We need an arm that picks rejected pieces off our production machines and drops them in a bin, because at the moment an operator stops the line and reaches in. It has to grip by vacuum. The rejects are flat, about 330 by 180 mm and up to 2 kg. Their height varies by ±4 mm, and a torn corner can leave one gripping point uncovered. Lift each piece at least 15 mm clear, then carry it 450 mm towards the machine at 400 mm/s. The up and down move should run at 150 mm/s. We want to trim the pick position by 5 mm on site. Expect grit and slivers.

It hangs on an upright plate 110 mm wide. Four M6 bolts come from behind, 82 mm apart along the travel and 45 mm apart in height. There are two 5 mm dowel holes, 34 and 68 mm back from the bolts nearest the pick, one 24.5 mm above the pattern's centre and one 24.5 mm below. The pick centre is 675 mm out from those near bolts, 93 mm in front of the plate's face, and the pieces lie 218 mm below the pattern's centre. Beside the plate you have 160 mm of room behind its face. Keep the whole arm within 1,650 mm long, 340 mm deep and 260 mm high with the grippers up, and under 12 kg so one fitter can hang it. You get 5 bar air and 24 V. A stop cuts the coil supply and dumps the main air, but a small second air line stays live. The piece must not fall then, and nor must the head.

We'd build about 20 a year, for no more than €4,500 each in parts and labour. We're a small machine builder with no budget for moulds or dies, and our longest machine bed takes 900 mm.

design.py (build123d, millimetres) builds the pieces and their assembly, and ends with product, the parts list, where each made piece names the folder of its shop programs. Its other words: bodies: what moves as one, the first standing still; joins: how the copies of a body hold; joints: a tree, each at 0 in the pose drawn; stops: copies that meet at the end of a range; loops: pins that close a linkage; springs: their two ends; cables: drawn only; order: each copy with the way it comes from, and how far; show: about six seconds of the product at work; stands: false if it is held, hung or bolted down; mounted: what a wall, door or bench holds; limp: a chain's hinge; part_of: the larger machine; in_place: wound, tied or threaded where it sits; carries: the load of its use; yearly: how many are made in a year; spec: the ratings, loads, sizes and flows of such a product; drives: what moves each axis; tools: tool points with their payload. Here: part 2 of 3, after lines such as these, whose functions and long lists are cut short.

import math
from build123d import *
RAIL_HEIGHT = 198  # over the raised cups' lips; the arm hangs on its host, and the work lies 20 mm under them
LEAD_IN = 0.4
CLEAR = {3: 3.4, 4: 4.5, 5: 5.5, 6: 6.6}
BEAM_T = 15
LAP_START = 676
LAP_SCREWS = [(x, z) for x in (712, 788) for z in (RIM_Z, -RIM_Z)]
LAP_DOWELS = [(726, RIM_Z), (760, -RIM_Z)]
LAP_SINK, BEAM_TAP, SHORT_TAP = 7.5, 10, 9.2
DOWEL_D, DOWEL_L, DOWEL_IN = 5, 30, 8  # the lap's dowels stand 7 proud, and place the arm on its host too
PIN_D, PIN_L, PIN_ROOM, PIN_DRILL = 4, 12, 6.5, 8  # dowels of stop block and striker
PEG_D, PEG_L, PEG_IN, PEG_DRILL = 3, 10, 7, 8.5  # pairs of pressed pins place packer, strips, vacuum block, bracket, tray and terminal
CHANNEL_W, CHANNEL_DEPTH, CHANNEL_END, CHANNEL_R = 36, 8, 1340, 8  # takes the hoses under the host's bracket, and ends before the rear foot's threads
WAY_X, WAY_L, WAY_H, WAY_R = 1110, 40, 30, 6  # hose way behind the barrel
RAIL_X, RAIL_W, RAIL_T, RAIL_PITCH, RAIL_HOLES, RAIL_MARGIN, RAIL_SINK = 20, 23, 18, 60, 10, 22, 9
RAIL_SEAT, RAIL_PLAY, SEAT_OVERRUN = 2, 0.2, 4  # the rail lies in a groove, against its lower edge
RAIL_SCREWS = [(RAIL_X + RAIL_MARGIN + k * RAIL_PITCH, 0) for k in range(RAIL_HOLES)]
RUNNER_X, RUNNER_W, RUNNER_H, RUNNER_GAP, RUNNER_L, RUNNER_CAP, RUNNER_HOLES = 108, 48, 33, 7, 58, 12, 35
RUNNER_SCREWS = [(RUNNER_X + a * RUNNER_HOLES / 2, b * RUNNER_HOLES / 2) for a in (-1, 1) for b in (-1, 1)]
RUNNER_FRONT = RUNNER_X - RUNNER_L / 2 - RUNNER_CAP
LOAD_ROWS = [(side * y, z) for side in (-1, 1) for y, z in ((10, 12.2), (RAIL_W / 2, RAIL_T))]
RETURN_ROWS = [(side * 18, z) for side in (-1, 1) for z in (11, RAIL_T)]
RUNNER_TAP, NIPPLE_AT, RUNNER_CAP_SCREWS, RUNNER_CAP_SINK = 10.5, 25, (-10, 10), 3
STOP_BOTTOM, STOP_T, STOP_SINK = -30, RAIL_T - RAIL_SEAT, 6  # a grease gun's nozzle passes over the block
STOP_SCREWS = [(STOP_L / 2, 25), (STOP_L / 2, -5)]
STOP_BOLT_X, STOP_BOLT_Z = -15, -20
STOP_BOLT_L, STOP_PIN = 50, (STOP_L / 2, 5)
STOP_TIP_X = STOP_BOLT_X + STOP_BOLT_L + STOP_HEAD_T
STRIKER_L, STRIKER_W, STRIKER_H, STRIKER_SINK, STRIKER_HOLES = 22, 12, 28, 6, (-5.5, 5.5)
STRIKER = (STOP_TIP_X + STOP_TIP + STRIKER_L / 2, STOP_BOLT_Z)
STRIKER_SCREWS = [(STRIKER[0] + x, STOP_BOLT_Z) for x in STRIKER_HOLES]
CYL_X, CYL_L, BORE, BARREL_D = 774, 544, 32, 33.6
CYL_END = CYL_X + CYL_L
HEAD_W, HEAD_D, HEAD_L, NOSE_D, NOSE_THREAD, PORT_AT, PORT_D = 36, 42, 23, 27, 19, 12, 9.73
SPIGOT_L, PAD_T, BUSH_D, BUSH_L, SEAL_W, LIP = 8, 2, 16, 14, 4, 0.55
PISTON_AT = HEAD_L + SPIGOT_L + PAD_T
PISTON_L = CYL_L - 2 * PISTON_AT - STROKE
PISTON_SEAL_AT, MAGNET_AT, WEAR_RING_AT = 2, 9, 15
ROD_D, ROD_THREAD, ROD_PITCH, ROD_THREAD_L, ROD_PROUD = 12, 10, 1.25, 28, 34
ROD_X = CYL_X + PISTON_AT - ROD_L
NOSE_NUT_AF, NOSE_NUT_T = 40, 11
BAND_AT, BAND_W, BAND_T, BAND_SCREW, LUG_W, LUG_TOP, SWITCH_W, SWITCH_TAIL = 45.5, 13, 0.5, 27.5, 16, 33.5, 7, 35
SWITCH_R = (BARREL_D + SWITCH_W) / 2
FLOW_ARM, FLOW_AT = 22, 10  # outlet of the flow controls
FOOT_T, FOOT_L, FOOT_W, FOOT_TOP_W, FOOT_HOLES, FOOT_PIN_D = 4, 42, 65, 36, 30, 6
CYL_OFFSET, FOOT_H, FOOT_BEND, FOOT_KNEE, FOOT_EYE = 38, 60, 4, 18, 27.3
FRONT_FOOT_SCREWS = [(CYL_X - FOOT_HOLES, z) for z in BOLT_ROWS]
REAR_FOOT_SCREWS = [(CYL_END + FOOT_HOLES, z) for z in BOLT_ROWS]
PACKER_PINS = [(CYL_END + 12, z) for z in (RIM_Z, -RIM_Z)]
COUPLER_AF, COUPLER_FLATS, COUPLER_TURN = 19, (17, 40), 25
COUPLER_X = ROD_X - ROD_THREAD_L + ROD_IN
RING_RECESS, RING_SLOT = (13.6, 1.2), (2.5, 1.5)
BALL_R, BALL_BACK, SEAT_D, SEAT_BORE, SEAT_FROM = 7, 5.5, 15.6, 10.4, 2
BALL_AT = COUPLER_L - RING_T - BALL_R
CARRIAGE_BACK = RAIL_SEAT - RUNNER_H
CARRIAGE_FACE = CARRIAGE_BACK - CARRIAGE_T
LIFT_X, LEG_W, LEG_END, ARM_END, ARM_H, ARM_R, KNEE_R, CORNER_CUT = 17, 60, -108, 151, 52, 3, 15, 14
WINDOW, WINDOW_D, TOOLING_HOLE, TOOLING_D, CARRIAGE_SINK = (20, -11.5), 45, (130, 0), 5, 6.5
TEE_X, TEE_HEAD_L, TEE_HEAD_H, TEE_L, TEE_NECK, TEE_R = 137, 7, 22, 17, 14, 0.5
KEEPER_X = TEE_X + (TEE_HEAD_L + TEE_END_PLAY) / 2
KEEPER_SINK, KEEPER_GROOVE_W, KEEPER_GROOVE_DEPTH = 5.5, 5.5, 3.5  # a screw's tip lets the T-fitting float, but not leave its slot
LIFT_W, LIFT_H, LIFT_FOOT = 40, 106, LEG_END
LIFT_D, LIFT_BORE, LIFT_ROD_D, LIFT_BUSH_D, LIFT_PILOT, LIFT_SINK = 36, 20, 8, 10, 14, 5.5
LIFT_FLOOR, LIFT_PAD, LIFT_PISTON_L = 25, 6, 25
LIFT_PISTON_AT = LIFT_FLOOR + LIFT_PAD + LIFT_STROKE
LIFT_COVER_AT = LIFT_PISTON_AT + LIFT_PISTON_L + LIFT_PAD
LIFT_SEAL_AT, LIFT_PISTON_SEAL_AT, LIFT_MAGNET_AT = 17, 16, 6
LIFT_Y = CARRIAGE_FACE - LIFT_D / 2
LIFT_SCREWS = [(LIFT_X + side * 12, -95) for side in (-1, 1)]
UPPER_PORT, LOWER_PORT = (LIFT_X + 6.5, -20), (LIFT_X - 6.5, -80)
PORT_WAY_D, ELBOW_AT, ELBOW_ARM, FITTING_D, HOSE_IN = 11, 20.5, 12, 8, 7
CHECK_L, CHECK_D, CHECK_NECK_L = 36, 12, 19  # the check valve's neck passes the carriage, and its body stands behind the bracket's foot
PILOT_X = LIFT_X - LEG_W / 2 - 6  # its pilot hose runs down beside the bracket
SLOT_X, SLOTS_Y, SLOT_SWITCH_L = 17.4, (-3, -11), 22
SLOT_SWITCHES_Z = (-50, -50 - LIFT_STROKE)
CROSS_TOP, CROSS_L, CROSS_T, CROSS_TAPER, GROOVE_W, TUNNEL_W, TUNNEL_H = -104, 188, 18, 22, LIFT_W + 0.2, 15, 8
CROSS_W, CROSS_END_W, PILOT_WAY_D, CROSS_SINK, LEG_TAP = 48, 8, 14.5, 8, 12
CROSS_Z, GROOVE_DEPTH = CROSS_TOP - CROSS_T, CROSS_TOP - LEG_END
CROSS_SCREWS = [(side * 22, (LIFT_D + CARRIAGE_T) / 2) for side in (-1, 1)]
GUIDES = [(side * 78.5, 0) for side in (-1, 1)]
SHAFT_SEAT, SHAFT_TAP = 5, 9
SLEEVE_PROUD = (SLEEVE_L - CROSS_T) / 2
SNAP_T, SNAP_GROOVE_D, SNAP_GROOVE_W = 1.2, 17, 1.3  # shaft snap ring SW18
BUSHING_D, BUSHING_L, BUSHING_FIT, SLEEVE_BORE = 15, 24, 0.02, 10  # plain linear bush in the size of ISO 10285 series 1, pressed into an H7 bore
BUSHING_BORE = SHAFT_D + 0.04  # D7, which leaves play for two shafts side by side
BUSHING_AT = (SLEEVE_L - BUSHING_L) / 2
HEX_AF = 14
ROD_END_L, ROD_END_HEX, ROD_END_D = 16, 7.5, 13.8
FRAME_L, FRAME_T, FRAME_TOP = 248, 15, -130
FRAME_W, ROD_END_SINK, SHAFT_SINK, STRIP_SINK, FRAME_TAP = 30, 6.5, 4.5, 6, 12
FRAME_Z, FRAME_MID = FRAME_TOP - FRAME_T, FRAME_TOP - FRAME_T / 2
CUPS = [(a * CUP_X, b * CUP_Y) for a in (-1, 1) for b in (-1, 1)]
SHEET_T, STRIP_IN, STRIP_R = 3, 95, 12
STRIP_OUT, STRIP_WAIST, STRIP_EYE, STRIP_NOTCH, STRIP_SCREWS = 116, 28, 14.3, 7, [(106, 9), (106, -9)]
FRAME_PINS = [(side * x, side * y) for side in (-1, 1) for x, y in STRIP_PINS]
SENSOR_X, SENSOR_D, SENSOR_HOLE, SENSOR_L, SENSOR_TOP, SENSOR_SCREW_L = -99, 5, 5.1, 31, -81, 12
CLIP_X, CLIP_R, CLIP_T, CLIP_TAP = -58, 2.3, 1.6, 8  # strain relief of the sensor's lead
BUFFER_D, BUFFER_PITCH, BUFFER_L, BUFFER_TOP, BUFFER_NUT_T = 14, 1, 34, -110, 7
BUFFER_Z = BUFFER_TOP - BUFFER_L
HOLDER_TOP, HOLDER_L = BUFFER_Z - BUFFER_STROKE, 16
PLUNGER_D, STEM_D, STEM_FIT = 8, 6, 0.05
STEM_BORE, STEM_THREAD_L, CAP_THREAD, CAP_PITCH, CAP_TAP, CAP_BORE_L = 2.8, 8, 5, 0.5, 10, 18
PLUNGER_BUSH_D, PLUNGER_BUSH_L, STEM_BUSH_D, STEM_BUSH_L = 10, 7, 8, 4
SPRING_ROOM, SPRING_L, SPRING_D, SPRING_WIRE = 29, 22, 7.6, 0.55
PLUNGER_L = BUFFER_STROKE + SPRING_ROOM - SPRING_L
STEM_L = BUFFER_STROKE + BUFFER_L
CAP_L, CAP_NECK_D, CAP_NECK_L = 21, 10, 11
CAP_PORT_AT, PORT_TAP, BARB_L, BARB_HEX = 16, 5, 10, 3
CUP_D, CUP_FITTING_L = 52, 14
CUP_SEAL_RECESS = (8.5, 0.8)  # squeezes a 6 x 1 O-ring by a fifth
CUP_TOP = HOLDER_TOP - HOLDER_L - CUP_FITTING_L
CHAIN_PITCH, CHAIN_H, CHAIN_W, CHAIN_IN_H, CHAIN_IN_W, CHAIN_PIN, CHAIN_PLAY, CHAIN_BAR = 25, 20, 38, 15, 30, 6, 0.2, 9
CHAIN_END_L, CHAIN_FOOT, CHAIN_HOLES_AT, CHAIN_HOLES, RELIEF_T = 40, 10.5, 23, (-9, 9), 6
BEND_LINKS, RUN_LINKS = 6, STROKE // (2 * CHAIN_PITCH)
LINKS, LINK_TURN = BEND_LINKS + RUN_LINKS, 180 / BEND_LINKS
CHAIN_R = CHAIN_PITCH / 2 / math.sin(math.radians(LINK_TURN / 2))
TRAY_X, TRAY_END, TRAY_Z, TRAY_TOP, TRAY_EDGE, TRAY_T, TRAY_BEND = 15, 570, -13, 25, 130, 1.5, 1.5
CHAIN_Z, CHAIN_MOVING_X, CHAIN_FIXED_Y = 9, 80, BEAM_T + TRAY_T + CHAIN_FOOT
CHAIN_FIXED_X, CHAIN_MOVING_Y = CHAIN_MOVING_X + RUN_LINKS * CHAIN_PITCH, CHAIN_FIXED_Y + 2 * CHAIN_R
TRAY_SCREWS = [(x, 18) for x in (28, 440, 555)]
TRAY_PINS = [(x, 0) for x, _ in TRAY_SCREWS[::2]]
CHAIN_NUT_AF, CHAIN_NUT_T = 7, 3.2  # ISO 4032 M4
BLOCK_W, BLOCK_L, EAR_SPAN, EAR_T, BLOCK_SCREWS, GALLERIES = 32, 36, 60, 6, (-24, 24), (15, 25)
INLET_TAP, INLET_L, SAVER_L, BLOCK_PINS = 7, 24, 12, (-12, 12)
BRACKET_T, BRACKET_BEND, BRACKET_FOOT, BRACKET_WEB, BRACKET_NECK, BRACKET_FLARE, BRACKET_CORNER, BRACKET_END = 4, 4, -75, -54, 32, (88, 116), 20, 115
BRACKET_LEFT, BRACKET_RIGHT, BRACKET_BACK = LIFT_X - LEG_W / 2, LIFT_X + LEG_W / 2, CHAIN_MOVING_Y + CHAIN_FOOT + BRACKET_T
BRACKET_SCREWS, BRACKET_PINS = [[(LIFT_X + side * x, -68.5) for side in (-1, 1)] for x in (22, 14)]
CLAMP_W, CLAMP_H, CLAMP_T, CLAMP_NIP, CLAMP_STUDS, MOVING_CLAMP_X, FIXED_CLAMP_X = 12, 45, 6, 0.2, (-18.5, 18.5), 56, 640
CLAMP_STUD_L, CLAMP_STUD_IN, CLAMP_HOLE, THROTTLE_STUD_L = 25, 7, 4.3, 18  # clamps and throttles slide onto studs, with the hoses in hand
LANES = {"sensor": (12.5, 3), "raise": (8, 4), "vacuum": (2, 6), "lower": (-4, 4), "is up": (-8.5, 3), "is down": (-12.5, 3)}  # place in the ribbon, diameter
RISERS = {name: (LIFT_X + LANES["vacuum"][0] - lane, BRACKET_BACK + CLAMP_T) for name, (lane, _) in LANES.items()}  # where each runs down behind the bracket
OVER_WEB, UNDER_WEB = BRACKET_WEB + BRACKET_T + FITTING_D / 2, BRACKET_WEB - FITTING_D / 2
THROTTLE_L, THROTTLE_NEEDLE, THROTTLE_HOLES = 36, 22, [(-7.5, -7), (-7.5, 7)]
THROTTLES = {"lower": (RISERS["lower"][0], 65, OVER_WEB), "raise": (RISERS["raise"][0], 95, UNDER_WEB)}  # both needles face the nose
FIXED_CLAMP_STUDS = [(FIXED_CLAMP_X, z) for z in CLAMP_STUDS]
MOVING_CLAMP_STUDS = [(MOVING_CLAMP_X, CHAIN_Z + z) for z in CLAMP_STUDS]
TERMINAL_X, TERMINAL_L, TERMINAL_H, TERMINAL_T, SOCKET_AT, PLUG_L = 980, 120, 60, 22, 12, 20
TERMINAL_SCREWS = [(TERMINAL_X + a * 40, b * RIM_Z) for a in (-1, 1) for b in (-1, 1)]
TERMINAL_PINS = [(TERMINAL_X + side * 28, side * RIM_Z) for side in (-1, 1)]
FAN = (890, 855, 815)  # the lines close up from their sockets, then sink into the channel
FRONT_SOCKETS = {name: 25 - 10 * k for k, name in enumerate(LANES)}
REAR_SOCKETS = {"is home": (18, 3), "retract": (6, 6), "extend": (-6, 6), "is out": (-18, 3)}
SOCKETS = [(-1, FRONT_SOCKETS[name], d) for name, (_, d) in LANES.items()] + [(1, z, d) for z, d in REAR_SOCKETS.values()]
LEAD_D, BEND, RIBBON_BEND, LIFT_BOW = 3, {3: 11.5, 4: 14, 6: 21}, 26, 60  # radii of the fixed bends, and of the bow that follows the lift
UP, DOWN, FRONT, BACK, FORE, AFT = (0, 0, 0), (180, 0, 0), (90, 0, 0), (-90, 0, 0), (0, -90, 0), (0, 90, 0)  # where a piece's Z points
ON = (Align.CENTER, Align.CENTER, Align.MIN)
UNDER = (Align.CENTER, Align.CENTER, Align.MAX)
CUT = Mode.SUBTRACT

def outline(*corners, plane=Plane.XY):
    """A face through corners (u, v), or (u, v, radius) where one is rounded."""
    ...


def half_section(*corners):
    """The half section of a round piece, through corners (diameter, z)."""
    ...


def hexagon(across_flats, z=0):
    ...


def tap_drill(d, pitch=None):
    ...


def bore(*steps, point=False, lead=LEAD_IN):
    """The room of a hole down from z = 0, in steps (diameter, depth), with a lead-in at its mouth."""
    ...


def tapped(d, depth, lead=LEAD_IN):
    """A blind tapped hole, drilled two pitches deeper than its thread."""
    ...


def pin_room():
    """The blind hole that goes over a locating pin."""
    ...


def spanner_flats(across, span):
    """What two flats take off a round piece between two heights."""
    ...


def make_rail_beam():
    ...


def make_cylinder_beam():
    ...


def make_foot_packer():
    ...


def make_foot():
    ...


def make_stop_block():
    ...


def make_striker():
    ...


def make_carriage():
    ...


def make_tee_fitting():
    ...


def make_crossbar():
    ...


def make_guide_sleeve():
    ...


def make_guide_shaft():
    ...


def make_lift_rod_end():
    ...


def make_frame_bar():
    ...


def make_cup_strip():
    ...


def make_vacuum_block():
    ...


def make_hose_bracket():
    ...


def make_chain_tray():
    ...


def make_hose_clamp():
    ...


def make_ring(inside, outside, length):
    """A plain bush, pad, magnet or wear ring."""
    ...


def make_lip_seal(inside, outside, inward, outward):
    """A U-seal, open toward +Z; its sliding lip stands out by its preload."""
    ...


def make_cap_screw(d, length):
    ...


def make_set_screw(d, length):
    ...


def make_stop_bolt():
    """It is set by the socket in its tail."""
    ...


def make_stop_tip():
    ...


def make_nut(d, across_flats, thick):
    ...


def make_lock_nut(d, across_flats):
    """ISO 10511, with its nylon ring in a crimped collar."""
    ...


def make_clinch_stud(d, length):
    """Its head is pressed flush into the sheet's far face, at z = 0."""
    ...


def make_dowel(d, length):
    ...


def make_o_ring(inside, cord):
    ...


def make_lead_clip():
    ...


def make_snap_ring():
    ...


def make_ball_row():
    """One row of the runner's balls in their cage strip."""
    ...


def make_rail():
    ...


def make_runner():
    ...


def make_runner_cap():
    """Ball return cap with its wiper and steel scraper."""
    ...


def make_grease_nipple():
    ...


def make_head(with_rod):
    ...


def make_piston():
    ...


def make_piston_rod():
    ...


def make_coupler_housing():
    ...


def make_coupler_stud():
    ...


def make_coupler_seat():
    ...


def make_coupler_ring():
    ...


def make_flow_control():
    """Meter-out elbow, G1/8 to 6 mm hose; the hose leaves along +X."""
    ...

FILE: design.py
def make_switch_band():
    """A thin strap with two ears and a welded nut."""
    with BuildPart() as piece:
        with BuildSketch():
            for wall, mode in ((BAND_T, Mode.ADD), (0, CUT)):
                Circle(BARREL_D / 2 + wall, mode=mode)
                Rectangle(LUG_TOP - 1, SWITCH_W + 2 * wall, align=(Align.MIN, Align.CENTER), mode=mode)
        extrude(amount=BAND_W / 2, both=True)
        with Locations(Location((BAND_SCREW, SWITCH_W / 2, 0), BACK)):
            Box(7, 7, 4.5, align=ON)
        with Locations(Location((BAND_SCREW, -SWITCH_W, 0), FRONT)):
            add(bore((CLEAR[4], SWITCH_W), (4, 3 * SWITCH_W)), mode=CUT)
    return piece.part


def make_barrel_switch():
    with BuildPart() as piece:
        with Locations((SWITCH_R, 0, -LUG_W / 2)):
            Box(SWITCH_W, SWITCH_W, SWITCH_TAIL, align=ON)
        chamfer(piece.edges().filter_by(Axis.Z).group_by(Axis.X)[-1], 2.5)
        with Locations((SWITCH_R, 0)):
            Cylinder(2.5, SWITCH_TAIL, align=ON)
            Box(LUG_TOP - SWITCH_R, SWITCH_W, LUG_W, align=(Align.MIN, Align.CENTER, Align.CENTER))
        with Locations(Location((BAND_SCREW, 0, 0), FRONT)):
            Hole(CLEAR[4] / 2)
    return piece.part


def make_lift_body():
    with BuildPart() as piece:
        Box(LIFT_W, LIFT_D, LIFT_H, align=ON)
        revolve(half_section((0, -3), (LIFT_PILOT - 1, -3), (LIFT_PILOT - 0.1, -2.5), (LIFT_PILOT - 0.1, 0), (0, 0)))
        revolve(half_section((0, -3), (LIFT_BUSH_D, -3), (LIFT_BUSH_D, LIFT_SEAL_AT), (LIFT_ROD_D + 6, LIFT_SEAL_AT), (LIFT_ROD_D + 6, LIFT_SEAL_AT + SEAL_W),
                             (LIFT_ROD_D + 1, LIFT_SEAL_AT + SEAL_W), (LIFT_ROD_D + 1, LIFT_FLOOR), (LIFT_BORE, LIFT_FLOOR), (LIFT_BORE, LIFT_COVER_AT),
                             (LIFT_BORE + 2, LIFT_COVER_AT), (LIFT_BORE + 2, LIFT_H), (0, LIFT_H)), mode=CUT)
        with Locations(*[Location((x - LIFT_X, -LIFT_D / 2, z - LIFT_FOOT), FRONT) for x, z in LIFT_SCREWS]):
            add(bore((9, LIFT_SINK), (CLEAR[5], LIFT_D), lead=0), mode=CUT)
        with Locations(*[Location((x - LIFT_X, side * LIFT_D / 2, z - LIFT_FOOT), way) for x, z in (UPPER_PORT, LOWER_PORT) for side, way in ((-1, FRONT), (1, BACK))]):
            add(bore((5, 6), (2.5, LIFT_D / 2)), mode=CUT)
        with Locations(*[(SLOT_X, y, LIFT_H) for y in SLOTS_Y]):
            Cylinder(2, LIFT_H - LIFT_FLOOR, align=UNDER, mode=CUT)
            Box(4, 2.6, LIFT_H - LIFT_FLOOR, align=(Align.MIN, Align.CENTER, Align.MAX), mode=CUT)
    return piece.part


def make_lift_cover():
    with BuildPart() as piece:
        Cylinder(LIFT_BORE / 2 + 1, LIFT_H - LIFT_COVER_AT - 1, align=ON)
        extrude(hexagon(8, LIFT_H - LIFT_COVER_AT), -6, mode=CUT)
    return piece.part


def make_lift_piston():
    with BuildPart() as piece:
        add(make_ring(6, LIFT_BORE - 0.1, LIFT_PISTON_L))
        with Locations((0, 0, LIFT_MAGNET_AT), (0, 0, LIFT_PISTON_SEAL_AT)):
            add(make_ring(LIFT_BORE - 6, LIFT_BORE, SEAL_W), mode=CUT)
    return piece.part


def make_lift_rod():
    length = LIFT_FOOT + LIFT_PISTON_AT - FRAME_TOP - ROD_END_L
    with BuildPart() as piece:
        revolve(half_section((0, -7), (5, -7), (6, -6.5), (6, 0), (LIFT_ROD_D, 0), (LIFT_ROD_D, length), (6, length),
                             (6, length + LIFT_PISTON_L - 1), (0, length + LIFT_PISTON_L - 1)))
        add(spanner_flats(7, (1, 6)), mode=CUT)
    return piece.part


def make_port_plug():
    with BuildPart() as piece:
        revolve(half_section((0, -4), (5, -4), (5, 0), (9, 0), (9, 2), (8, 2.5), (0, 2.5)))
        extrude(hexagon(2.5, 2.5), -2.5, mode=CUT)
    return piece.part


def make_lift_elbow():
    """Long swivel elbow, M5 to 4 mm hose; the hose leaves along +X, and the check valve's pilot hose along +Y."""
    with BuildPart() as piece:
        revolve(half_section((0, -4), (5, -4), (5, 0), (FITTING_D, 0), (FITTING_D, ELBOW_AT - 5), (9, ELBOW_AT - 5), (9, ELBOW_AT + 5), (0, ELBOW_AT + 5)))
        with Locations(Location((ELBOW_ARM, 0, ELBOW_AT), AFT), Location((0, ELBOW_ARM, ELBOW_AT), BACK)):
            Cylinder(FITTING_D / 2, ELBOW_ARM, align=UNDER)
            add(bore((4, HOSE_IN), (2, ELBOW_ARM)), mode=CUT)
        with Locations((0, 0, -4)):
            Cylinder(1.25, ELBOW_AT + 5.5, align=ON, mode=CUT)
        extrude(hexagon(3, ELBOW_AT + 5), -2.5, mode=CUT)
    return piece.part


def make_lift_check():
    """Pilot check valve, drawn open, M5 to 4 mm hose; the pilot's hose leaves its swivel arm along -X."""
    with BuildPart() as piece:
        revolve(half_section((0, -4), (5, -4), (5, 0), (FITTING_D, 0), (FITTING_D, CHECK_NECK_L), (CHECK_D, CHECK_NECK_L), (CHECK_D, CHECK_L), (0, CHECK_L)))
        with Locations(Location((-ELBOW_ARM, 0, ELBOW_AT), FORE)):
            Cylinder(FITTING_D / 2, ELBOW_ARM, align=UNDER)
            add(bore((4, HOSE_IN)), mode=CUT)
        with Locations((0, 0, -4)):
            Cylinder(1.25, CHECK_L + 4, align=ON, mode=CUT)
        with Locations((0, 0, CHECK_L)):
            add(bore((4, HOSE_IN)), mode=CUT)
        add(spanner_flats(10, (26, 34)), mode=CUT)
    return piece.part


def make_lift_flow_control():
    """In-line meter-out throttle for a 4 mm hose along Y; its slotted needle points to -X."""
    with BuildPart() as piece:
        with Locations(Location((0, 0, 0), FRONT)):
            Cylinder(FITTING_D / 2 - 0.2, THROTTLE_L)
        with Locations((-FITTING_D / 2, 0)):
            Box(2 * FITTING_D, 22, FITTING_D)
        with Locations(Location((0, 0, 0), FORE)):
            Cylinder(2, THROTTLE_NEEDLE, align=ON)
        with Locations(Location((-1.5 * FITTING_D, 0, 0), FORE)):
            add(make_nut(3, 6, 3))
        with Locations((-THROTTLE_NEEDLE, 0)):
            Box(2.4, 0.8, 4, mode=CUT)
        with Locations(Location((0, -THROTTLE_L / 2, 0), FRONT), Location((0, THROTTLE_L / 2, 0), BACK)):
            add(bore((4, HOSE_IN), (2, THROTTLE_L / 2)), mode=CUT)
        with Locations(*THROTTLE_HOLES):
            Hole(CLEAR[3] / 2)
    return piece.part


def make_slot_switch():
    with BuildPart() as piece:
        Cylinder(2, SLOT_SWITCH_L, align=ON)
        Box(2.6, 2.5, SLOT_SWITCH_L, align=(Align.MIN, Align.CENTER, Align.MIN))
    return piece.part


def make_part_sensor():
    with BuildPart() as piece:
        Cylinder(SENSOR_D / 2, SENSOR_L, align=ON)
        Cylinder(SENSOR_D / 2 - 0.3, SENSOR_TOP - FRAME_Z, align=ON)
    return piece.part


def make_guide_bush():
    """It bears the frame's tilt when one cup alone meets the work."""
    # The graphite plugs in its wall are left out
    with BuildPart() as piece:
        add(make_ring(BUSHING_BORE, BUSHING_D + BUSHING_FIT, BUSHING_L))
        chamfer(piece.edges().filter_by(GeomType.CIRCLE), LEAD_IN)
    return piece.part


def make_buffer_body():
    with BuildPart() as piece:
        Cylinder(BUFFER_D / 2, BUFFER_L, align=ON)
        chamfer(piece.edges().filter_by(GeomType.CIRCLE), 0.7)
        with Locations(Location((0, 0, 0), DOWN)):
            add(bore((PLUNGER_BUSH_D, PLUNGER_BUSH_L), (PLUNGER_D + 0.3, SPRING_ROOM), (STEM_D + 0.3, BUFFER_L)), mode=CUT)
        with Locations((0, 0, BUFFER_L)):
            add(bore((STEM_BUSH_D, STEM_BUSH_L), lead=0), mode=CUT)
    return piece.part


def make_buffer_rod():
    plunger, stem, top = PLUNGER_D - STEM_FIT, STEM_D - STEM_FIT, STEM_L + STEM_THREAD_L
    with BuildPart() as piece:
        revolve(half_section((STEM_BORE, -STEM_THREAD_L), (4.6, -STEM_THREAD_L), (6, 0.7 - STEM_THREAD_L), (6, 0), (plunger, 0),
                             (plunger, PLUNGER_L - 0.2), (plunger - 0.4, PLUNGER_L), (stem, PLUNGER_L), (stem, STEM_L),
                             (CAP_THREAD, STEM_L), (CAP_THREAD, top - LEAD_IN), (CAP_THREAD - 2 * LEAD_IN, top), (STEM_BORE, top)))
    return piece.part


def make_buffer_cap():
    with BuildPart() as piece:
        extrude(hexagon(HEX_AF), CAP_L)
        revolve(half_section((0, 0), (CAP_NECK_D - 2 * LEAD_IN, 0), (CAP_NECK_D, LEAD_IN), (CAP_NECK_D, CAP_NECK_L), (HEX_AF + 3, CAP_NECK_L),
                             (HEX_AF + 3, CAP_L - 1), (HEX_AF - 0.5, CAP_L), (0, CAP_L)), mode=Mode.INTERSECT)
        with Locations(Location((0, 0, 0), DOWN)):
            add(bore((CAP_THREAD, CAP_TAP), (tap_drill(CAP_THREAD, CAP_PITCH), CAP_BORE_L), point=True, lead=0), mode=CUT)
        with Locations(Location((0, HEX_AF / 2, CAP_PORT_AT), BACK)):
            add(tapped(5, PORT_TAP), mode=CUT)
    return piece.part


def make_cup_holder():
    with BuildPart() as piece:
        extrude(hexagon(HEX_AF), -HOLDER_L)
        revolve(half_section((0, 0), (HEX_AF - 0.5, 0), (HEX_AF + 3, -1), (HEX_AF + 3, 1 - HOLDER_L), (HEX_AF - 0.5, -HOLDER_L), (0, -HOLDER_L)), mode=Mode.INTERSECT)
        add(bore((6, HOLDER_L)), mode=CUT)
        with Locations(Location((0, 0, -HOLDER_L), DOWN)):
            add(bore(CUP_SEAL_RECESS, lead=0), mode=CUT)
    return piece.part


def make_buffer_spring():
    with BuildPart() as piece:
        Cylinder(SPRING_D / 2, SPRING_L, align=ON)
        Cylinder(SPRING_D / 2 - SPRING_WIRE, SPRING_L, align=ON, mode=CUT)
    return piece.part


def make_cup_fitting():
    with BuildPart() as piece:
        revolve(half_section((3, 7), (5, 7), (6, 6.5), (6, 0), (20, 0), (22, -1), (22, -6), (20, -6), (20, -12), (22, -13), (22, -CUP_FITTING_L), (3, -CUP_FITTING_L)))
    return piece.part


def make_cup():
    lip, depth = CUP_D / 2, RAIL_HEIGHT + CUP_TOP
    with BuildPart() as piece:
        with BuildSketch(Plane.XZ):
            with BuildLine():
                Polyline((10, -3), (1.5, -3), (1.5, 0), (12, 0))
                RadiusArc((12, 0), (lip, 0.6 - depth), 40)
                Polyline((lip, 0.6 - depth), (lip, -depth), (lip - 1.5, -depth))
                RadiusArc((lip - 1.5, -depth), (10, -3), -40)
            make_face()
        revolve()
    return piece.part


def make_barb():
    with BuildPart() as piece:
        revolve(half_section((0, -3.5), (5, -3.5), (5, BARB_HEX), (2.8, BARB_HEX), (2.8, 6.5), (3.4, 6.5), (2.6, BARB_L), (0, BARB_L)))
        extrude(hexagon(7), BARB_HEX)
        Hole(1)
    return piece.part


def make_vacuum_saver():
    """Flow check valve, open; when its cup draws free air, the poppet shuts to a 0.4 mm bleed."""
    with BuildPart() as piece:
        Cylinder(2.5, 3.5, align=UNDER)
        extrude(hexagon(8), SAVER_L)
        with Locations((0, 0, SAVER_L)):
            add(bore((5, PORT_TAP), (2, 2 * SAVER_L)), mode=CUT)
    return piece.part


def make_vacuum_fitting():
    with BuildPart() as piece:
        revolve(half_section((0, -5), (6, -5), (6, 0), (9.5, 0), (9.5, 16), (0, 16)))
        extrude(hexagon(10), 9)
        with Locations((0, 0, 16)):
            add(bore((6, 12), (3.5, 21)), mode=CUT)
    return piece.part


def chain_cheeks(with_pins):
    """Both side plates of half a link, about its pivot: the inner pair has the pins and reaches to -X, the outer pair the eyes and reaches to +X."""
    wall = (CHAIN_W - CHAIN_IN_W) / 2
    plate, root = (wall - CHAIN_PLAY) / 2, CHAIN_H / 2 + CHAIN_PLAY
    way, z = (-1, CHAIN_IN_W / 2) if with_pins else (1, CHAIN_W / 2 - plate)
    with BuildPart() as cheeks:
        with BuildSketch(Plane.XY.offset(z)):
            Circle(CHAIN_H / 2)
            with Locations((way * root / 2, 0)):
                Rectangle(root, CHAIN_H)
        extrude(amount=plate)
        with Locations((way * CHAIN_PITCH / 2, 0, CHAIN_IN_W / 2)):
            Box(CHAIN_PITCH - 2 * root, CHAIN_H, wall, align=ON)
        with Locations((0, 0, z)):
            if with_pins:
                Cylinder((CHAIN_PIN - CHAIN_PLAY) / 2, wall, align=ON)
            else:
                Cylinder(CHAIN_PIN / 2, plate, align=ON, mode=CUT)
        mirror(about=Plane.XY)
    return cheeks.part


def make_chain_link():
    # The stops between the cheeks, which let a link turn from straight to 30 degrees, are left out
    with BuildPart() as piece:
        add(chain_cheeks(False))
        with Locations((CHAIN_PITCH, 0)):
            add(chain_cheeks(True))
        with Locations(*[((CHAIN_H + CHAIN_BAR) / 2 + CHAIN_PLAY, side * (CHAIN_H + CHAIN_IN_H) / 4) for side in (-1, 1)]):
            Box(CHAIN_BAR, (CHAIN_H - CHAIN_IN_H) / 2, CHAIN_IN_W)
    return piece.part


def make_chain_end(moving):
    """End bracket with a strain-relief insert for the six lines; the moving one has the pins, and pockets for two nuts."""
    way, floor = -1 if moving else 1, -CHAIN_IN_H / 2
    near, far = way * CHAIN_PITCH / 2, way * CHAIN_END_L
    with BuildPart() as piece:
        add(chain_cheeks(moving))
        extrude(outline((near, -CHAIN_FOOT), (far, -CHAIN_FOOT), (far, CHAIN_H / 2), (near, CHAIN_H / 2)), CHAIN_W / 2, both=True)
        trough, relief = floor + moving * CHAIN_NUT_T, far - way * RELIEF_T
        extrude(outline((near, trough), (relief, trough), (relief, CHAIN_H / 2), (near, CHAIN_H / 2)), CHAIN_IN_W / 2, both=True, mode=CUT)
        for lane, d in LANES.values():
            with Locations(Location((far, 0, lane), AFT)):
                Hole(d / 2, RELIEF_T)
        for seat in [Location((way * CHAIN_HOLES_AT, floor, z), BACK) for z in CHAIN_HOLES]:
            with Locations(seat):
                Hole(CLEAR[4] / 2)
            if moving:
                extrude(seat * hexagon(CHAIN_NUT_AF + 0.1), CHAIN_NUT_T, mode=CUT)
    return piece.part


def make_terminal_base():
    """Sub-base with push-in ports, keyed M8 sensor sockets, the air inlets of valves (8 mm) and ejector (6 mm), and the host's M12 plug."""
    with BuildPart() as piece:
        Box(TERMINAL_L, TERMINAL_H, TERMINAL_T, align=ON)
        chamfer(piece.edges().filter_by(Axis.X).group_by(Axis.Z)[-1], 1)
        with Locations(*[(x - TERMINAL_X, z) for x, z in TERMINAL_SCREWS]):
            Hole(CLEAR[4] / 2)
        with Locations(*[Location((TERMINAL_X - x, z, 0), DOWN) for x, z in TERMINAL_PINS]):
            add(pin_room(), mode=CUT)
        for side, z, d in SOCKETS:
            with Locations(Location((-side * TERMINAL_L / 2, z, SOCKET_AT), FORE if side > 0 else AFT)):
                if d == LEAD_D:
                    Hole(4, 8)
                else:
                    Cylinder(d / 2 + 1.5, 3, align=ON)
                    Hole(d / 2, 12)
        with Locations((46, -10, TERMINAL_T)):
            add(make_ring(8, 14, 14))
        with Locations((-53, -10, TERMINAL_T)):
            add(make_ring(6, 11, 14))
        with Locations((46, 10, TERMINAL_T)):
            add(make_nut(10, 14, 4))
            add(make_ring(10, 12, 15))
    return piece.part


def make_solenoid_valve():
    with BuildPart() as piece:
        extrude(outline((-34, 0), (34, 0), (34, 26, 2), (10, 26, 2), (10, 19), (-34, 19, 2), plane=Plane.XZ), 5, both=True)
        with Locations((3, 0, 19)):  # manual override
            Cylinder(2, 1.5, align=ON)
    return piece.part


def make_ejector():
    with BuildPart() as piece:
        extrude(outline((-40, 0), (40, 0), (40, 30, 2), (16, 30, 2), (16, 20), (-40, 20, 2), plane=Plane.XZ), 7, both=True)
        with Locations((2, 0, 20)):  # filter bowl
            Cylinder(6, 14, align=ON)
        with Locations((-26, 0, 20)):  # silencer
            Cylinder(4, 10, align=ON)
    return piece.part


def make_sensor_plug():
    with BuildPart() as piece:
        revolve(half_section((0, -6), (8, -6), (8, 0), (9, 0), (9, 7), (7.5, 7), (7.5, 14), (4.5, PLUG_L), (0, PLUG_L)))
    return piece.part


# Places and hose runs

def spot(x, y, z):
    return [x, y, z + RAIL_HEIGHT]


def at(x, y, z, way=UP, turn=0):
    return Location(tuple(spot(x, y, z)), way) * Rot(0, 0, turn)


def head(x, y, z):
    """A point given from the lift's axis."""
    return LIFT_X + x, LIFT_Y + y, z


def on_rod(x, way=AFT, turn=0):
    return at(x, -CYL_OFFSET, 0, way, turn)


def run(body, radius, *corners):
    """Points of a hose or lead along straight lines through the corners, bent at that radius."""
    points = [Vector(spot(*c)) for c in corners]
    ways = [(b - a).normalized() for a, b in zip(points, points[1:])]
    path = [(points[0], ways[0])]
    for corner, before, after in zip(points[1:], ways, ways[1:]):
        half = math.radians(before.get_angle(after)) / 2
        path += [(corner - before * radius * math.tan(half), before),
                 (corner + (after - before).normalized() * radius * (1 / math.cos(half) - 1), (before + after).normalized()),
                 (corner + after * radius * math.tan(half), after)]
    path.append((points[-1], ways[-1]))
    return [[body, list(p), list(way)] for k, (p, way) in enumerate(path) if k == 0 or (p - path[k - 1][0]).length > 0.5]


def socket(side, z, d):
    """Where a hose or lead leaves the valve terminal."""
    return TERMINAL_X + side * (TERMINAL_L / 2 + (PLUG_L if d == LEAD_D else 0)), 2 * BEAM_T + SOCKET_AT, z


def chain_headings(rolled):
    """How far each link is turned from the carriage's end bracket, once so many links have rolled through the bend."""
    straight, share = divmod(rolled, 1)
    first, last = [math.degrees(math.asin(CHAIN_R * (1 - math.cos(math.radians(part * LINK_TURN))) / CHAIN_PITCH)) for part in (1 - share, share)]
    return ([0] * int(straight) + [first, *[(k + 0.5 - share) * LINK_TURN for k in range(1, BEND_LINKS)], 180 - last] + [180] * RUN_LINKS)[:LINKS]


def chain_bends(rolled):
    headings = chain_headings(rolled)
    return [b - a for a, b in zip([0] + headings, headings)]


def chain_links():
    """Eye and direction of each link, from the carriage to the beam."""
    eye, links = Vector(CHAIN_MOVING_X, CHAIN_MOVING_Y, CHAIN_Z), []
    for heading in chain_headings(0):
        links.append((eye, 180 + heading))
        eye = eye - Vector(CHAIN_PITCH, 0).rotate(Axis.Z, heading)
    return links


def traverse(way, seconds):
    count, steps = 10 * RUN_LINKS, []
    times = [seconds * math.acos(1 - 2 * k / count) / math.pi for k in range(count + 1)]
    for k, before, after in zip(range(count + 1)[::way][1:], times, times[1:]):
        rolled = RUN_LINKS * k / count
        travel = CHAIN_FIXED_X - CHAIN_MOVING_X + CHAIN_PITCH * sum(math.cos(math.radians(heading)) for heading in chain_headings(rolled))
        pins = {f"chain {n}": round(bend - drawn, 3) for n, bend, drawn in zip(range(1, LINKS), chain_bends(rolled), chain_bends(0))}
        steps.append({"move": {"traverse": round(travel, 3), **pins}, "seconds": round(after - before, 3), "steady": True})
    return steps


def ribbon(name):
    """From the terminal along the channel to the fixed clamp, through the chain, round the bracket's flag to the moving clamp, and down."""
    lane, d = LANES[name]
    z, start, radius = CHAIN_Z + lane, socket(-1, FRONT_SOCKETS[name], d), RIBBON_BEND + lane
    trough, clamped, (x, y) = 2 * BEAM_T - CHANNEL_DEPTH / 2, BEAM_T + CLAMP_T, RISERS[name]
    inlet, turn, back = CHAIN_FIXED_X + CHAIN_END_L, CHAIN_MOVING_X + CHAIN_END_L + RIBBON_BEND, CHAIN_MOVING_Y + 2 * BEND[6]
    carried = [[f"link {k + 1}", spot(*(eye + way * CHAIN_PITCH / 2 + Vector(0, 0, lane))), list(-way)]
               for k, (eye, heading) in enumerate(chain_links()) for way in [Vector(1, 0).rotate(Axis.Z, heading)]]
    return [*run("beam", RIBBON_BEND, start, (FAN[0], *start[1:]), (FAN[1], start[1], lane), (FAN[2], trough, lane), (LAP_START, trough, lane),
                 (FIXED_CLAMP_X + CLAMP_W, clamped, lane), (FIXED_CLAMP_X - CLAMP_W, clamped, lane), (TRAY_END + CLAMP_W, CHAIN_FIXED_Y, z),
                 (inlet, CHAIN_FIXED_Y, z)),
            ["beam", spot(CHAIN_FIXED_X + CHAIN_PITCH / 2, CHAIN_FIXED_Y, z), [-1, 0, 0]], *carried[::-1],
            *run("carriage", BEND[6], (CHAIN_MOVING_X + CHAIN_PITCH / 2, CHAIN_MOVING_Y, z), (turn, CHAIN_MOVING_Y, z), (turn, back, z),
                 (turn - 2 * BEND[6], back, z), (MOVING_CLAMP_X + CLAMP_W + 2, y, z), (MOVING_CLAMP_X, y, z)),
            *run("carriage", radius, (MOVING_CLAMP_X, y, z), (x, y, z), (x, y, z - radius))[1:]]


def lift_hose(name):
    """Along the ribbon, and into its throttle on the bracket's web."""
    (x, y), (_, middle, z) = RISERS[name], THROTTLES[name]
    return ribbon(name) + run("carriage", BEND[4], (x, y, z + BEND[4]), (x, y, z), (x, middle + THROTTLE_L / 2 - HOSE_IN, z))


def port_hoses():
    """From the throttles to the upper port's elbow and to the lower port's check valve, and from the elbow to the valve's pilot."""
    elbow, check = CARRIAGE_FACE + ELBOW_AT, CARRIAGE_FACE + CHECK_L
    over, under = [(x, y - THROTTLE_L / 2 + HOSE_IN, z) for x, y, z in THROTTLES.values()]
    (upper_x, upper_z), (lower_x, lower_z) = UPPER_PORT, LOWER_PORT
    return [run("carriage", BEND[4], over, (upper_x, elbow, OVER_WEB), (upper_x, elbow, upper_z - ELBOW_ARM + HOSE_IN)),
            run("carriage", BEND[4], under, (under[0], over[1], UNDER_WEB), (lower_x, check + BEND[4], lower_z), (lower_x, check - HOSE_IN, lower_z)),
            run("carriage", BEND[4], (upper_x - ELBOW_ARM + HOSE_IN, elbow, upper_z), (PILOT_X, elbow, upper_z), (PILOT_X, elbow, lower_z),
                (lower_x - ELBOW_ARM + HOSE_IN, elbow, lower_z))]


def lift_lead(name, slot_y, switch_z, knee, arch):
    """Along the bracket's web, up behind the carriage to the knee, through the window, and over the arch into the cylinder's slot."""
    x, y = RISERS[name]
    behind, slot = (x + 3.5, CARRIAGE_FACE + ELBOW_AT), (LIFT_X + SLOT_X, LIFT_Y + slot_y)
    return ribbon(name) + run("carriage", BEND[3], (x, y, OVER_WEB + BEND[4]), (x, y, OVER_WEB), (*behind, OVER_WEB), (*behind, knee),
                              (*slot, arch), (*slot, switch_z + SLOT_SWITCH_L))


def lift_loop(name, z):
    """The free bow from the bracket down to the frame, which gives the lift its slack."""
    x, y = RISERS[name]
    return [["carriage", spot(x, y, BRACKET_WEB), [0, 0, -1]], *run("frame", LIFT_BOW, (x, y, z + LIFT_BOW), (x, y, z), (x, y - LIFT_BOW, z))]


def sensor_lead():
    """Through the lift's bow, along the back of the frame bar in its clip, and over into the sensor."""
    x, z, clip = RISERS["sensor"][0], FRAME_TOP - CLIP_R, FRAME_W / 2 + CLIP_R
    return ribbon("sensor") + lift_loop("sensor", z) + run(
        "frame", BEND[3], (x, 45, z), (x, 25, z), head(CLIP_X + 16, 55, z), head(CLIP_X + 16, clip, z), head(CLIP_X - 14, clip, z), head(SENSOR_X, 34, z),
        head(SENSOR_X, 34, SENSOR_TOP + BEND[3]), head(SENSOR_X, 0, SENSOR_TOP + BEND[3]), head(SENSOR_X, 0, SENSOR_TOP))

def cup_hose(k):
    x, y = CUPS[k]
    side, port = math.copysign(1, x), BUFFER_TOP + CAP_PORT_AT
    tip = y + HEX_AF / 2 + BARB_L
    gallery, drop = (GALLERIES[0], FRAME_W / 2 + 6) if y < 0 else (GALLERIES[1], tip + 40)
    gallery += FRAME_W / 2
    return [*run("frame", BEND[4], head(side * (BLOCK_W / 2 + SAVER_L + BARB_HEX), gallery, FRAME_MID), head(side * 50, gallery, FRAME_MID),
                 head(x, drop, FRAME_MID), head(x, drop, FRAME_MID + BEND[4])),
            [f"buffer {k + 1}", spot(*head(x, tip + 4, port)), [0, -1, 0]], [f"buffer {k + 1}", spot(*head(x, y + HEX_AF / 2 + BARB_HEX, port)), [0, -1, 0]]]


def traverse_hose(name, port_x, toward):
    """From the terminal through the hose way, along the back of the barrel and half round it into the flow control."""
    z, d = REAR_SOCKETS[name]
    start, mouth, radius = socket(1, z, d), port_x + toward * FLOW_ARM, BARREL_D / 2 + 5
    wrap = [["beam", spot(mouth + toward * (15 + angle / 2), -CYL_OFFSET - radius * math.cos(a), toward * radius * math.sin(a)),
             [-toward * 90 / math.pi, -radius * math.sin(a), -toward * radius * math.cos(a)]] for angle in (135, 95, 55) for a in [math.radians(angle)]]
    return [*run("beam", BEND[6], start, (WAY_X, *start[1:]), (WAY_X, -6, z), (mouth + toward * 150, -6, z)), *wrap,
            *run("beam", BEND[6], *[(mouth - toward * depth, -CYL_OFFSET - HEAD_W / 2 - FLOW_AT, 0) for depth in (0, 10)])]


def barrel_lead(name, band_x, toward):
    z, d = REAR_SOCKETS[name]
    start, tail, lane = socket(1, z, d), band_x + toward * SWITCH_TAIL, math.copysign(12, z)
    return run("beam", BEND[3], start, (start[0] + 6, *start[1:]), (WAY_X - 20, start[1], lane), (WAY_X, start[1], lane), (WAY_X, -6, lane),
               (tail + toward * 45, -6, lane), (tail + toward * 16, -22, -toward * 16), (tail + toward * 10, -CYL_OFFSET, -toward * SWITCH_R),
               (tail, -CYL_OFFSET, -toward * SWITCH_R))


def copies(name, count):
    return [f"{name}-{k + 1}" for k in range(count)]


def thread(male, d, pitch, start, end):
    return {"male": male, "d": d, "pitch": pitch, "from": list(start), "to": list(end)}


def axial(male, d, pitch, z0, z1):
    return thread(male, d, pitch, (0, 0, z0), (0, 0, z1))


def made(folder, material, finish, *threads):
    return {"folder": folder, "material": material, "finish": finish, **({"threads": list(threads)} if threads else {})}


def bought(name, material, finish, grams, *threads, **more):
    return {"bought": name, "material": material, "finish": finish, "grams": grams, **({"threads": list(threads)} if threads else {}), **more}


def put(names, way, travel):
    return {"put": [names] if isinstance(names, str) else names, "from": way, "travel": travel}


if __name__ == "__main__":
    screw = {size: make_cap_screw(*size) for size in ((3, 8), (3, 12), (3, 16), (4, 12), (4, 16), (4, 30),
                                                      (5, 16), (5, 20), (5, 40), (6, 16), (6, 20), (6, 30))}
    foot, dowel, nose_nut, pad = make_foot(), make_dowel(DOWEL_D, DOWEL_L), make_nut(NOSE_D, NOSE_NUT_AF, NOSE_NUT_T), make_ring(BUSH_D, BORE - 6, PAD_T)
    piston_seal, flow_control, band, barrel_switch = make_lip_seal(BORE - 8, BORE, 0, LIP), make_flow_control(), make_switch_band(), make_barrel_switch()
    runner_cap, seat, port_plug, throttle, slot_switch = make_runner_cap(), make_coupler_seat(), make_port_plug(), make_lift_flow_control(), make_slot_switch()
    lift_pad, sleeve, bushing, snap_ring = make_ring(LIFT_ROD_D + 1, 14, LIFT_PAD), make_guide_sleeve(), make_guide_bush(), make_snap_ring()
    shaft, strip, barb, clamp, valve, plug = make_guide_shaft(), make_cup_strip(), make_barb(), make_hose_clamp(), make_solenoid_valve(), make_sensor_plug()
    buffer_body, buffer_rod, buffer_cap, buffer_spring = make_buffer_body(), make_buffer_rod(), make_buffer_cap(), make_buffer_spring()
    buffer_nut, holder, cup_seal, cup_fitting, cup = make_nut(BUFFER_D, 21, BUFFER_NUT_T), make_cup_holder(), make_o_ring(6, 1), make_cup_fitting(), make_cup()
    plunger_bush, stem_bush = make_ring(PLUNGER_D, PLUNGER_BUSH_D, PLUNGER_BUSH_L), make_ring(STEM_D, STEM_BUSH_D, STEM_BUSH_L)
    pin, saver, link, chain_nut = make_dowel(PIN_D, PIN_L), make_vacuum_saver(), make_chain_link(), make_nut(4, CHAIN_NUT_AF, CHAIN_NUT_T)
    peg, clamp_stud, clamp_nut = make_dowel(PEG_D, PEG_L), make_set_screw(4, CLAMP_STUD_L), make_lock_nut(4, CHAIN_NUT_AF)
    throttle_stud, throttle_nut = make_clinch_stud(3, THROTTLE_STUD_L), make_lock_nut(3, 5.5)
    throttle_holes = [at(x + u, y + v, z, way) for (x, y, z), way in zip(THROTTLES.values(), (UP, DOWN)) for u, v in THROTTLE_HOLES]
    clamp_seats = [(x, y, z, sunk_in) for places, y, sunk_in in ((FIXED_CLAMP_STUDS, BEAM_T, CLAMP_STUD_IN), (MOVING_CLAMP_STUDS, BRACKET_BACK, BRACKET_T)) for x, z in places]
    piston_x, ball_x, lift_piston_z = CYL_X + PISTON_AT, COUPLER_X - BALL_AT, LIFT_FOOT + LIFT_PISTON_AT
    ball_row, cap_screw_x = make_ball_row(), RUNNER_L / 2 + RUNNER_CAP - RUNNER_CAP_SINK
    assembly = Compound(children=[
        at(0, 0, 0, FRONT) * make_rail_beam(),  # Rail beam-1
        at(0, BEAM_T, 0, FRONT) * make_cylinder_beam(),  # Cylinder beam-1
        *[at(x, BEAM_T - DOWEL_IN, z, BACK) * dowel for x, z in LAP_DOWELS],  # Dowel
        *[at(x, 2 * BEAM_T - LAP_SINK, z, BACK) * screw[5, 16] for x, z in LAP_SCREWS],  # Lap screw
        at(RAIL_X, RAIL_SEAT, 0, FRONT) * make_rail(),  # Rail-1
        *[at(x, RAIL_SEAT + RAIL_SINK - RAIL_T, z, FRONT) * screw[6, 20] for x, z in RAIL_SCREWS],  # Rail screw
        at(0, -STOP_T, 0, FRONT) * make_stop_block(),  # Stop block-1
        *[at(x, STOP_SINK - STOP_T, z, FRONT) * screw[5, 20] for x, z in STOP_SCREWS],  # Stop block screw
        at(STOP_BOLT_X, -STOP_T / 2, STOP_BOLT_Z, FORE) * make_stop_bolt(),  # Stop bolt-1
        at(STOP_TIP_X, -STOP_T / 2, STOP_BOLT_Z, AFT) * make_stop_tip(),  # Stop tip-1
        at(0, -STOP_T / 2, STOP_BOLT_Z, FORE) * make_nut(8, 13, 6.8),  # Stop nut-1
        *[at(x, y - PIN_L / 2, z, BACK) * pin for (x, z), y in ((STOP_PIN, 0), (STRIKER, CARRIAGE_BACK))],  # Stop dowel
        at(STRIKER[0], CARRIAGE_BACK + STRIKER_H, STRIKER[1], BACK) * make_striker(),  # Striker-1
        *[at(x, CARRIAGE_BACK + STRIKER_H - STRIKER_SINK, z, BACK) * screw[4, 30] for x, z in STRIKER_SCREWS],  # Striker screw
        *[at(x, BEAM_T + PEG_IN, z, FRONT) * peg for x, z in PACKER_PINS],  # Packer pin
        at(CYL_END, 0, 0, FRONT) * make_foot_packer(),  # Foot packer-1
        *[at(x, 0, 0, FRONT, turn) * foot for x, turn in ((CYL_X, 0), (CYL_END, 180))],  # Cylinder foot
        *[at(x, -FOOT_T, z, FRONT) * screw[6, 16] for x, z in FRONT_FOOT_SCREWS],  # Front foot screw
        *[at(x, -FOOT_T, z, FRONT) * screw[6, 30] for x, z in REAR_FOOT_SCREWS],  # Rear foot screw
        *[place * nose_nut for place in (on_rod(CYL_X - FOOT_T, FORE, 30), on_rod(CYL_END + FOOT_T, AFT, 30))],  # Nose nut
        on_rod(CYL_X) * make_head(True),  # Front head-1
        on_rod(CYL_END, FORE) * make_head(False),  # Rear head-1
        on_rod(CYL_X + HEAD_L) * make_ring(BORE, BARREL_D, CYL_L - 2 * HEAD_L),  # Barrel-1
        on_rod(CYL_X - NOSE_THREAD) * make_ring(ROD_D + 0.05, BUSH_D, BUSH_L),  # Rod bush-1
        on_rod(CYL_X - NOSE_THREAD + BUSH_L) * make_lip_seal(ROD_D, ROD_D + 6, LIP, 0),  # Rod seal-1
        *[place * pad for place in (on_rod(piston_x, FORE), on_rod(CYL_END - PISTON_AT))],  # Impact pad
        on_rod(ROD_X) * make_piston_rod(),  # Piston rod-1
        on_rod(piston_x) * make_piston(),  # Piston-1
        on_rod(piston_x + PISTON_SEAL_AT + SEAL_W, FORE) * piston_seal,  # Piston seal-1
        on_rod(piston_x + PISTON_L - PISTON_SEAL_AT - SEAL_W) * piston_seal,  # Piston seal-2
        on_rod(piston_x + MAGNET_AT) * make_ring(BORE - 10, BORE - 1, 4),  # Piston magnet-1
        on_rod(piston_x + WEAR_RING_AT) * make_ring(BORE - 3, BORE - 0.08, 5),  # Wear ring-1
        *[at(x, -CYL_OFFSET - HEAD_W / 2, 0, FRONT, turn) * flow_control for x, turn in ((CYL_X + PORT_AT, 0), (CYL_END - PORT_AT, 180))],  # Flow control
        *[place * band for place in (on_rod(CYL_X + BAND_AT), on_rod(CYL_END - BAND_AT, FORE))],  # Switch band
        *[place * barrel_switch for place in (on_rod(CYL_X + BAND_AT), on_rod(CYL_END - BAND_AT, FORE))],  # Barrel switch
        *[at(x, -CYL_OFFSET - SWITCH_W / 2 - BAND_T, z, FRONT) * screw[4, 12] for x, z in ((CYL_X + BAND_AT, -BAND_SCREW), (CYL_END - BAND_AT, BAND_SCREW))],  # Band screw
        on_rod(COUPLER_X, AFT, 30) * make_nut(ROD_THREAD, 16, 8.4),  # Rod nut-1
        on_rod(COUPLER_X, FORE, -COUPLER_TURN) * make_coupler_housing(),  # Coupler housing-1
        *[on_rod(ball_x, way) * seat for way in (AFT, FORE)],  # Coupler seat
        on_rod(ball_x, FORE) * make_coupler_stud(),  # Coupler stud-1
        on_rod(ball_x - BALL_R - RING_RECESS[1] / 2) * make_o_ring(ROD_THREAD, 1.5),  # Coupler seal-1
        on_rod(ball_x - BALL_R, FORE) * make_coupler_ring(),  # Coupler ring-1
        at(TEE_X, CARRIAGE_FACE, 0, FRONT) * make_tee_fitting(),  # Tee fitting-1
        at(KEEPER_X, -CYL_OFFSET, ARM_H / 2 - KEEPER_SINK) * screw[4, 12],  # Keeper screw-1
        at(RUNNER_X, RAIL_SEAT, 0, FRONT) * make_runner(),  # Runner-1
        *[at(RUNNER_X, RAIL_SEAT - height, z, AFT) * ball_row for z, height in LOAD_ROWS + RETURN_ROWS],  # Ball row
        *[at(RUNNER_X + side * (RUNNER_L + RUNNER_CAP) / 2, RAIL_SEAT, 0, FRONT, turn) * runner_cap for side, turn in ((-1, 180), (1, 0))],  # Runner cap
        *[at(RUNNER_X + side * cap_screw_x, RAIL_SEAT - NIPPLE_AT, z, way) * screw[3, 16] for side, way in ((-1, FORE), (1, AFT)) for z in RUNNER_CAP_SCREWS],  # Runner cap screw
        at(RUNNER_FRONT, RAIL_SEAT - NIPPLE_AT, 0, FORE) * make_grease_nipple(),  # Grease nipple-1
        at(0, CARRIAGE_FACE, 0, FRONT) * make_carriage(),  # Carriage-1
        *[at(x, CARRIAGE_FACE + CARRIAGE_SINK, z, FRONT) * screw[6, 16] for x, z in RUNNER_SCREWS],  # Carriage screw
        at(*head(0, 0, LIFT_FOOT)) * make_lift_body(),  # Lift body-1
        at(*head(0, 0, LIFT_FOOT + LIFT_COVER_AT)) * make_lift_cover(),  # Lift cover-1
        at(*head(0, 0, LIFT_FOOT)) * make_ring(LIFT_ROD_D + 0.05, LIFT_BUSH_D, LIFT_SEAL_AT),  # Lift bush-1
        at(*head(0, 0, LIFT_FOOT + LIFT_SEAL_AT)) * make_lip_seal(LIFT_ROD_D, LIFT_ROD_D + 6, LIP, 0),  # Lift rod seal-1
        *[at(*head(0, 0, LIFT_FOOT + z)) * lift_pad for z in (LIFT_FLOOR, LIFT_COVER_AT - LIFT_PAD)],  # Lift pad
        at(*head(0, 0, FRAME_TOP + ROD_END_L)) * make_lift_rod(),  # Lift rod-1
        at(*head(0, 0, lift_piston_z)) * make_lift_piston(),  # Lift piston-1
        at(*head(0, 0, lift_piston_z + LIFT_PISTON_SEAL_AT)) * make_ring(LIFT_BORE - 6, LIFT_BORE + 2 * LIP, SEAL_W - 0.8),  # Lift piston seal-1
        at(*head(0, 0, lift_piston_z + LIFT_MAGNET_AT)) * make_ring(LIFT_BORE - 6, LIFT_BORE - 1, SEAL_W),  # Lift magnet-1
        *[at(x, CARRIAGE_FACE - LIFT_D + LIFT_SINK, z, FRONT) * screw[5, 40] for x, z in LIFT_SCREWS],  # Lift screw
        *[at(x, CARRIAGE_FACE - LIFT_D, z, FRONT) * port_plug for x, z in (UPPER_PORT, LOWER_PORT)],  # Port plug
        at(UPPER_PORT[0], CARRIAGE_FACE, UPPER_PORT[1], BACK, 90) * make_lift_elbow(),  # Lift elbow-1
        at(LOWER_PORT[0], CARRIAGE_FACE, LOWER_PORT[1], BACK) * make_lift_check(),  # Lift check-1
        *[at(*head(SLOT_X, y, z)) * slot_switch for y, z in zip(SLOTS_Y, SLOT_SWITCHES_Z)],  # Lift switch
        at(*head(0, 0, CROSS_TOP)) * make_crossbar(),  # Crossbar-1
        *[at(*head(x, y, CROSS_Z + CROSS_SINK), DOWN) * screw[5, 16] for x, y in CROSS_SCREWS],  # Crossbar screw
        *[at(*head(x, y, CROSS_Z - SLEEVE_PROUD)) * sleeve for x, y in GUIDES],  # Guide sleeve
        *[at(*head(x, y, CROSS_Z - SLEEVE_PROUD + BUSHING_AT)) * bushing for x, y in GUIDES],  # Guide bush
        *[at(*head(x, y, z)) * snap_ring for z in (CROSS_TOP, CROSS_Z - SNAP_T) for x, y in GUIDES],  # Snap ring
        at(*head(0, 0, FRAME_TOP), UP, 30) * make_lift_rod_end(),  # Lift rod end-1
        at(*head(0, 0, FRAME_TOP)) * make_frame_bar(),  # Frame bar-1
        at(*head(0, 0, FRAME_Z + ROD_END_SINK), DOWN) * screw[6, 16],  # Rod end screw-1
        *[at(*head(x, y, FRAME_TOP - SHAFT_SEAT)) * shaft for x, y in GUIDES],  # Guide shaft
        *[at(*head(x, y, FRAME_Z + SHAFT_SINK), DOWN) * screw[4, 12] for x, y in GUIDES],  # Shaft screw
        *[at(*head(x, y, FRAME_TOP - PEG_IN)) * peg for x, y in FRAME_PINS],  # Strip pin
        *[at(*head(0, 0, FRAME_TOP), UP, turn) * strip for turn in (180, 0)],  # Cup strip
        *[at(*head(side * x, y, FRAME_Z + STRIP_SINK), DOWN) * screw[3, 12] for side in (-1, 1) for x, y in STRIP_SCREWS],  # Strip screw
        at(*head(SENSOR_X, 0, FRAME_Z)) * make_part_sensor(),  # Part sensor-1
        at(*head(SENSOR_X, SENSOR_D / 2 + SENSOR_SCREW_L, FRAME_MID), BACK) * make_set_screw(4, SENSOR_SCREW_L),  # Sensor set screw-1
        at(*head(CLIP_X, FRAME_W / 2, FRAME_MID), BACK, 180) * make_lead_clip(),  # Lead clip-1
        at(*head(CLIP_X, FRAME_W / 2 + CLIP_T, FRAME_MID), BACK) * screw[3, 8],  # Lead clip screw-1
        *[at(*head(x, y, BUFFER_Z)) * buffer_body for x, y in CUPS],  # Buffer body
        *[at(*head(x, y, BUFFER_Z)) * plunger_bush for x, y in CUPS],  # Plunger bush
        *[at(*head(x, y, BUFFER_TOP - STEM_BUSH_L)) * stem_bush for x, y in CUPS],  # Stem bush
        *[at(*head(x, y, z)) * buffer_nut for z in (FRAME_TOP - BUFFER_NUT_T, FRAME_TOP + SHEET_T) for x, y in CUPS],  # Buffer nut
        *[at(*head(x, y, HOLDER_TOP + PLUNGER_L)) * buffer_spring for x, y in CUPS],  # Buffer spring
        *[at(*head(x, y, HOLDER_TOP)) * buffer_rod for x, y in CUPS],  # Buffer rod
        *[at(*head(x, y, BUFFER_TOP)) * buffer_cap for x, y in CUPS],  # Buffer cap
        *[at(*head(x, y, HOLDER_TOP)) * holder for x, y in CUPS],  # Cup holder
        *[at(*head(x, y, HOLDER_TOP - HOLDER_L + CUP_SEAL_RECESS[1] / 2)) * cup_seal for x, y in CUPS],  # Cup seal
        *[at(*head(x, y, HOLDER_TOP - HOLDER_L)) * cup_fitting for x, y in CUPS],  # Cup fitting
        *[at(*head(x, y, CUP_TOP)) * cup for x, y in CUPS],  # Suction cup
        *[at(*head(x, y + HEX_AF / 2, BUFFER_TOP + CAP_PORT_AT), BACK) * barb for x, y in CUPS],  # Barb
        *[at(*head(x, FRAME_W / 2 - PEG_IN, FRAME_MID), BACK) * peg for x in BLOCK_PINS],  # Block pin
        at(*head(0, FRAME_W / 2, FRAME_TOP)) * make_vacuum_block(),  # Vacuum block-1
        *[at(*head(x, FRAME_W / 2 + EAR_T, FRAME_MID), BACK) * screw[4, 16] for x in BLOCK_SCREWS],  # Vacuum block screw
        *[at(*head(side * BLOCK_W / 2, FRAME_W / 2 + y, FRAME_MID), way) * saver for side, way in ((-1, FORE), (1, AFT)) for y in GALLERIES],  # Vacuum saver
        *[at(*head(side * (BLOCK_W / 2 + SAVER_L), FRAME_W / 2 + y, FRAME_MID), way) * barb for side, way in ((-1, FORE), (1, AFT)) for y in GALLERIES],  # Barb
        at(*head(0, FRAME_W / 2 + BLOCK_L, FRAME_MID), BACK) * make_vacuum_fitting(),  # Vacuum fitting-1
        *[at(x, CARRIAGE_BACK - PEG_IN, z, BACK) * peg for x, z in BRACKET_PINS],  # Bracket pin
        at(0, 0, 0) * make_hose_bracket(),  # Hose bracket-1
        *[at(x, CARRIAGE_BACK + BRACKET_T, z, BACK) * screw[4, 12] for x, z in BRACKET_SCREWS],  # Bracket screw
        *[at(*place) * throttle for place in THROTTLES.values()],  # Lift flow control
        *[place * Pos(0, 0, -FITTING_D / 2 - BRACKET_T) * throttle_stud for place in throttle_holes],  # Throttle stud
        *[place * Pos(0, 0, FITTING_D / 2) * throttle_nut for place in throttle_holes],  # Throttle nut
        *[at(x, BEAM_T - PEG_IN, z, BACK) * peg for x, z in TRAY_PINS],  # Tray pin
        at(0, 0, 0) * make_chain_tray(),  # Chain tray-1
        *[at(x, BEAM_T + TRAY_T, z, BACK) * screw[4, 12] for x, z in TRAY_SCREWS],  # Tray screw
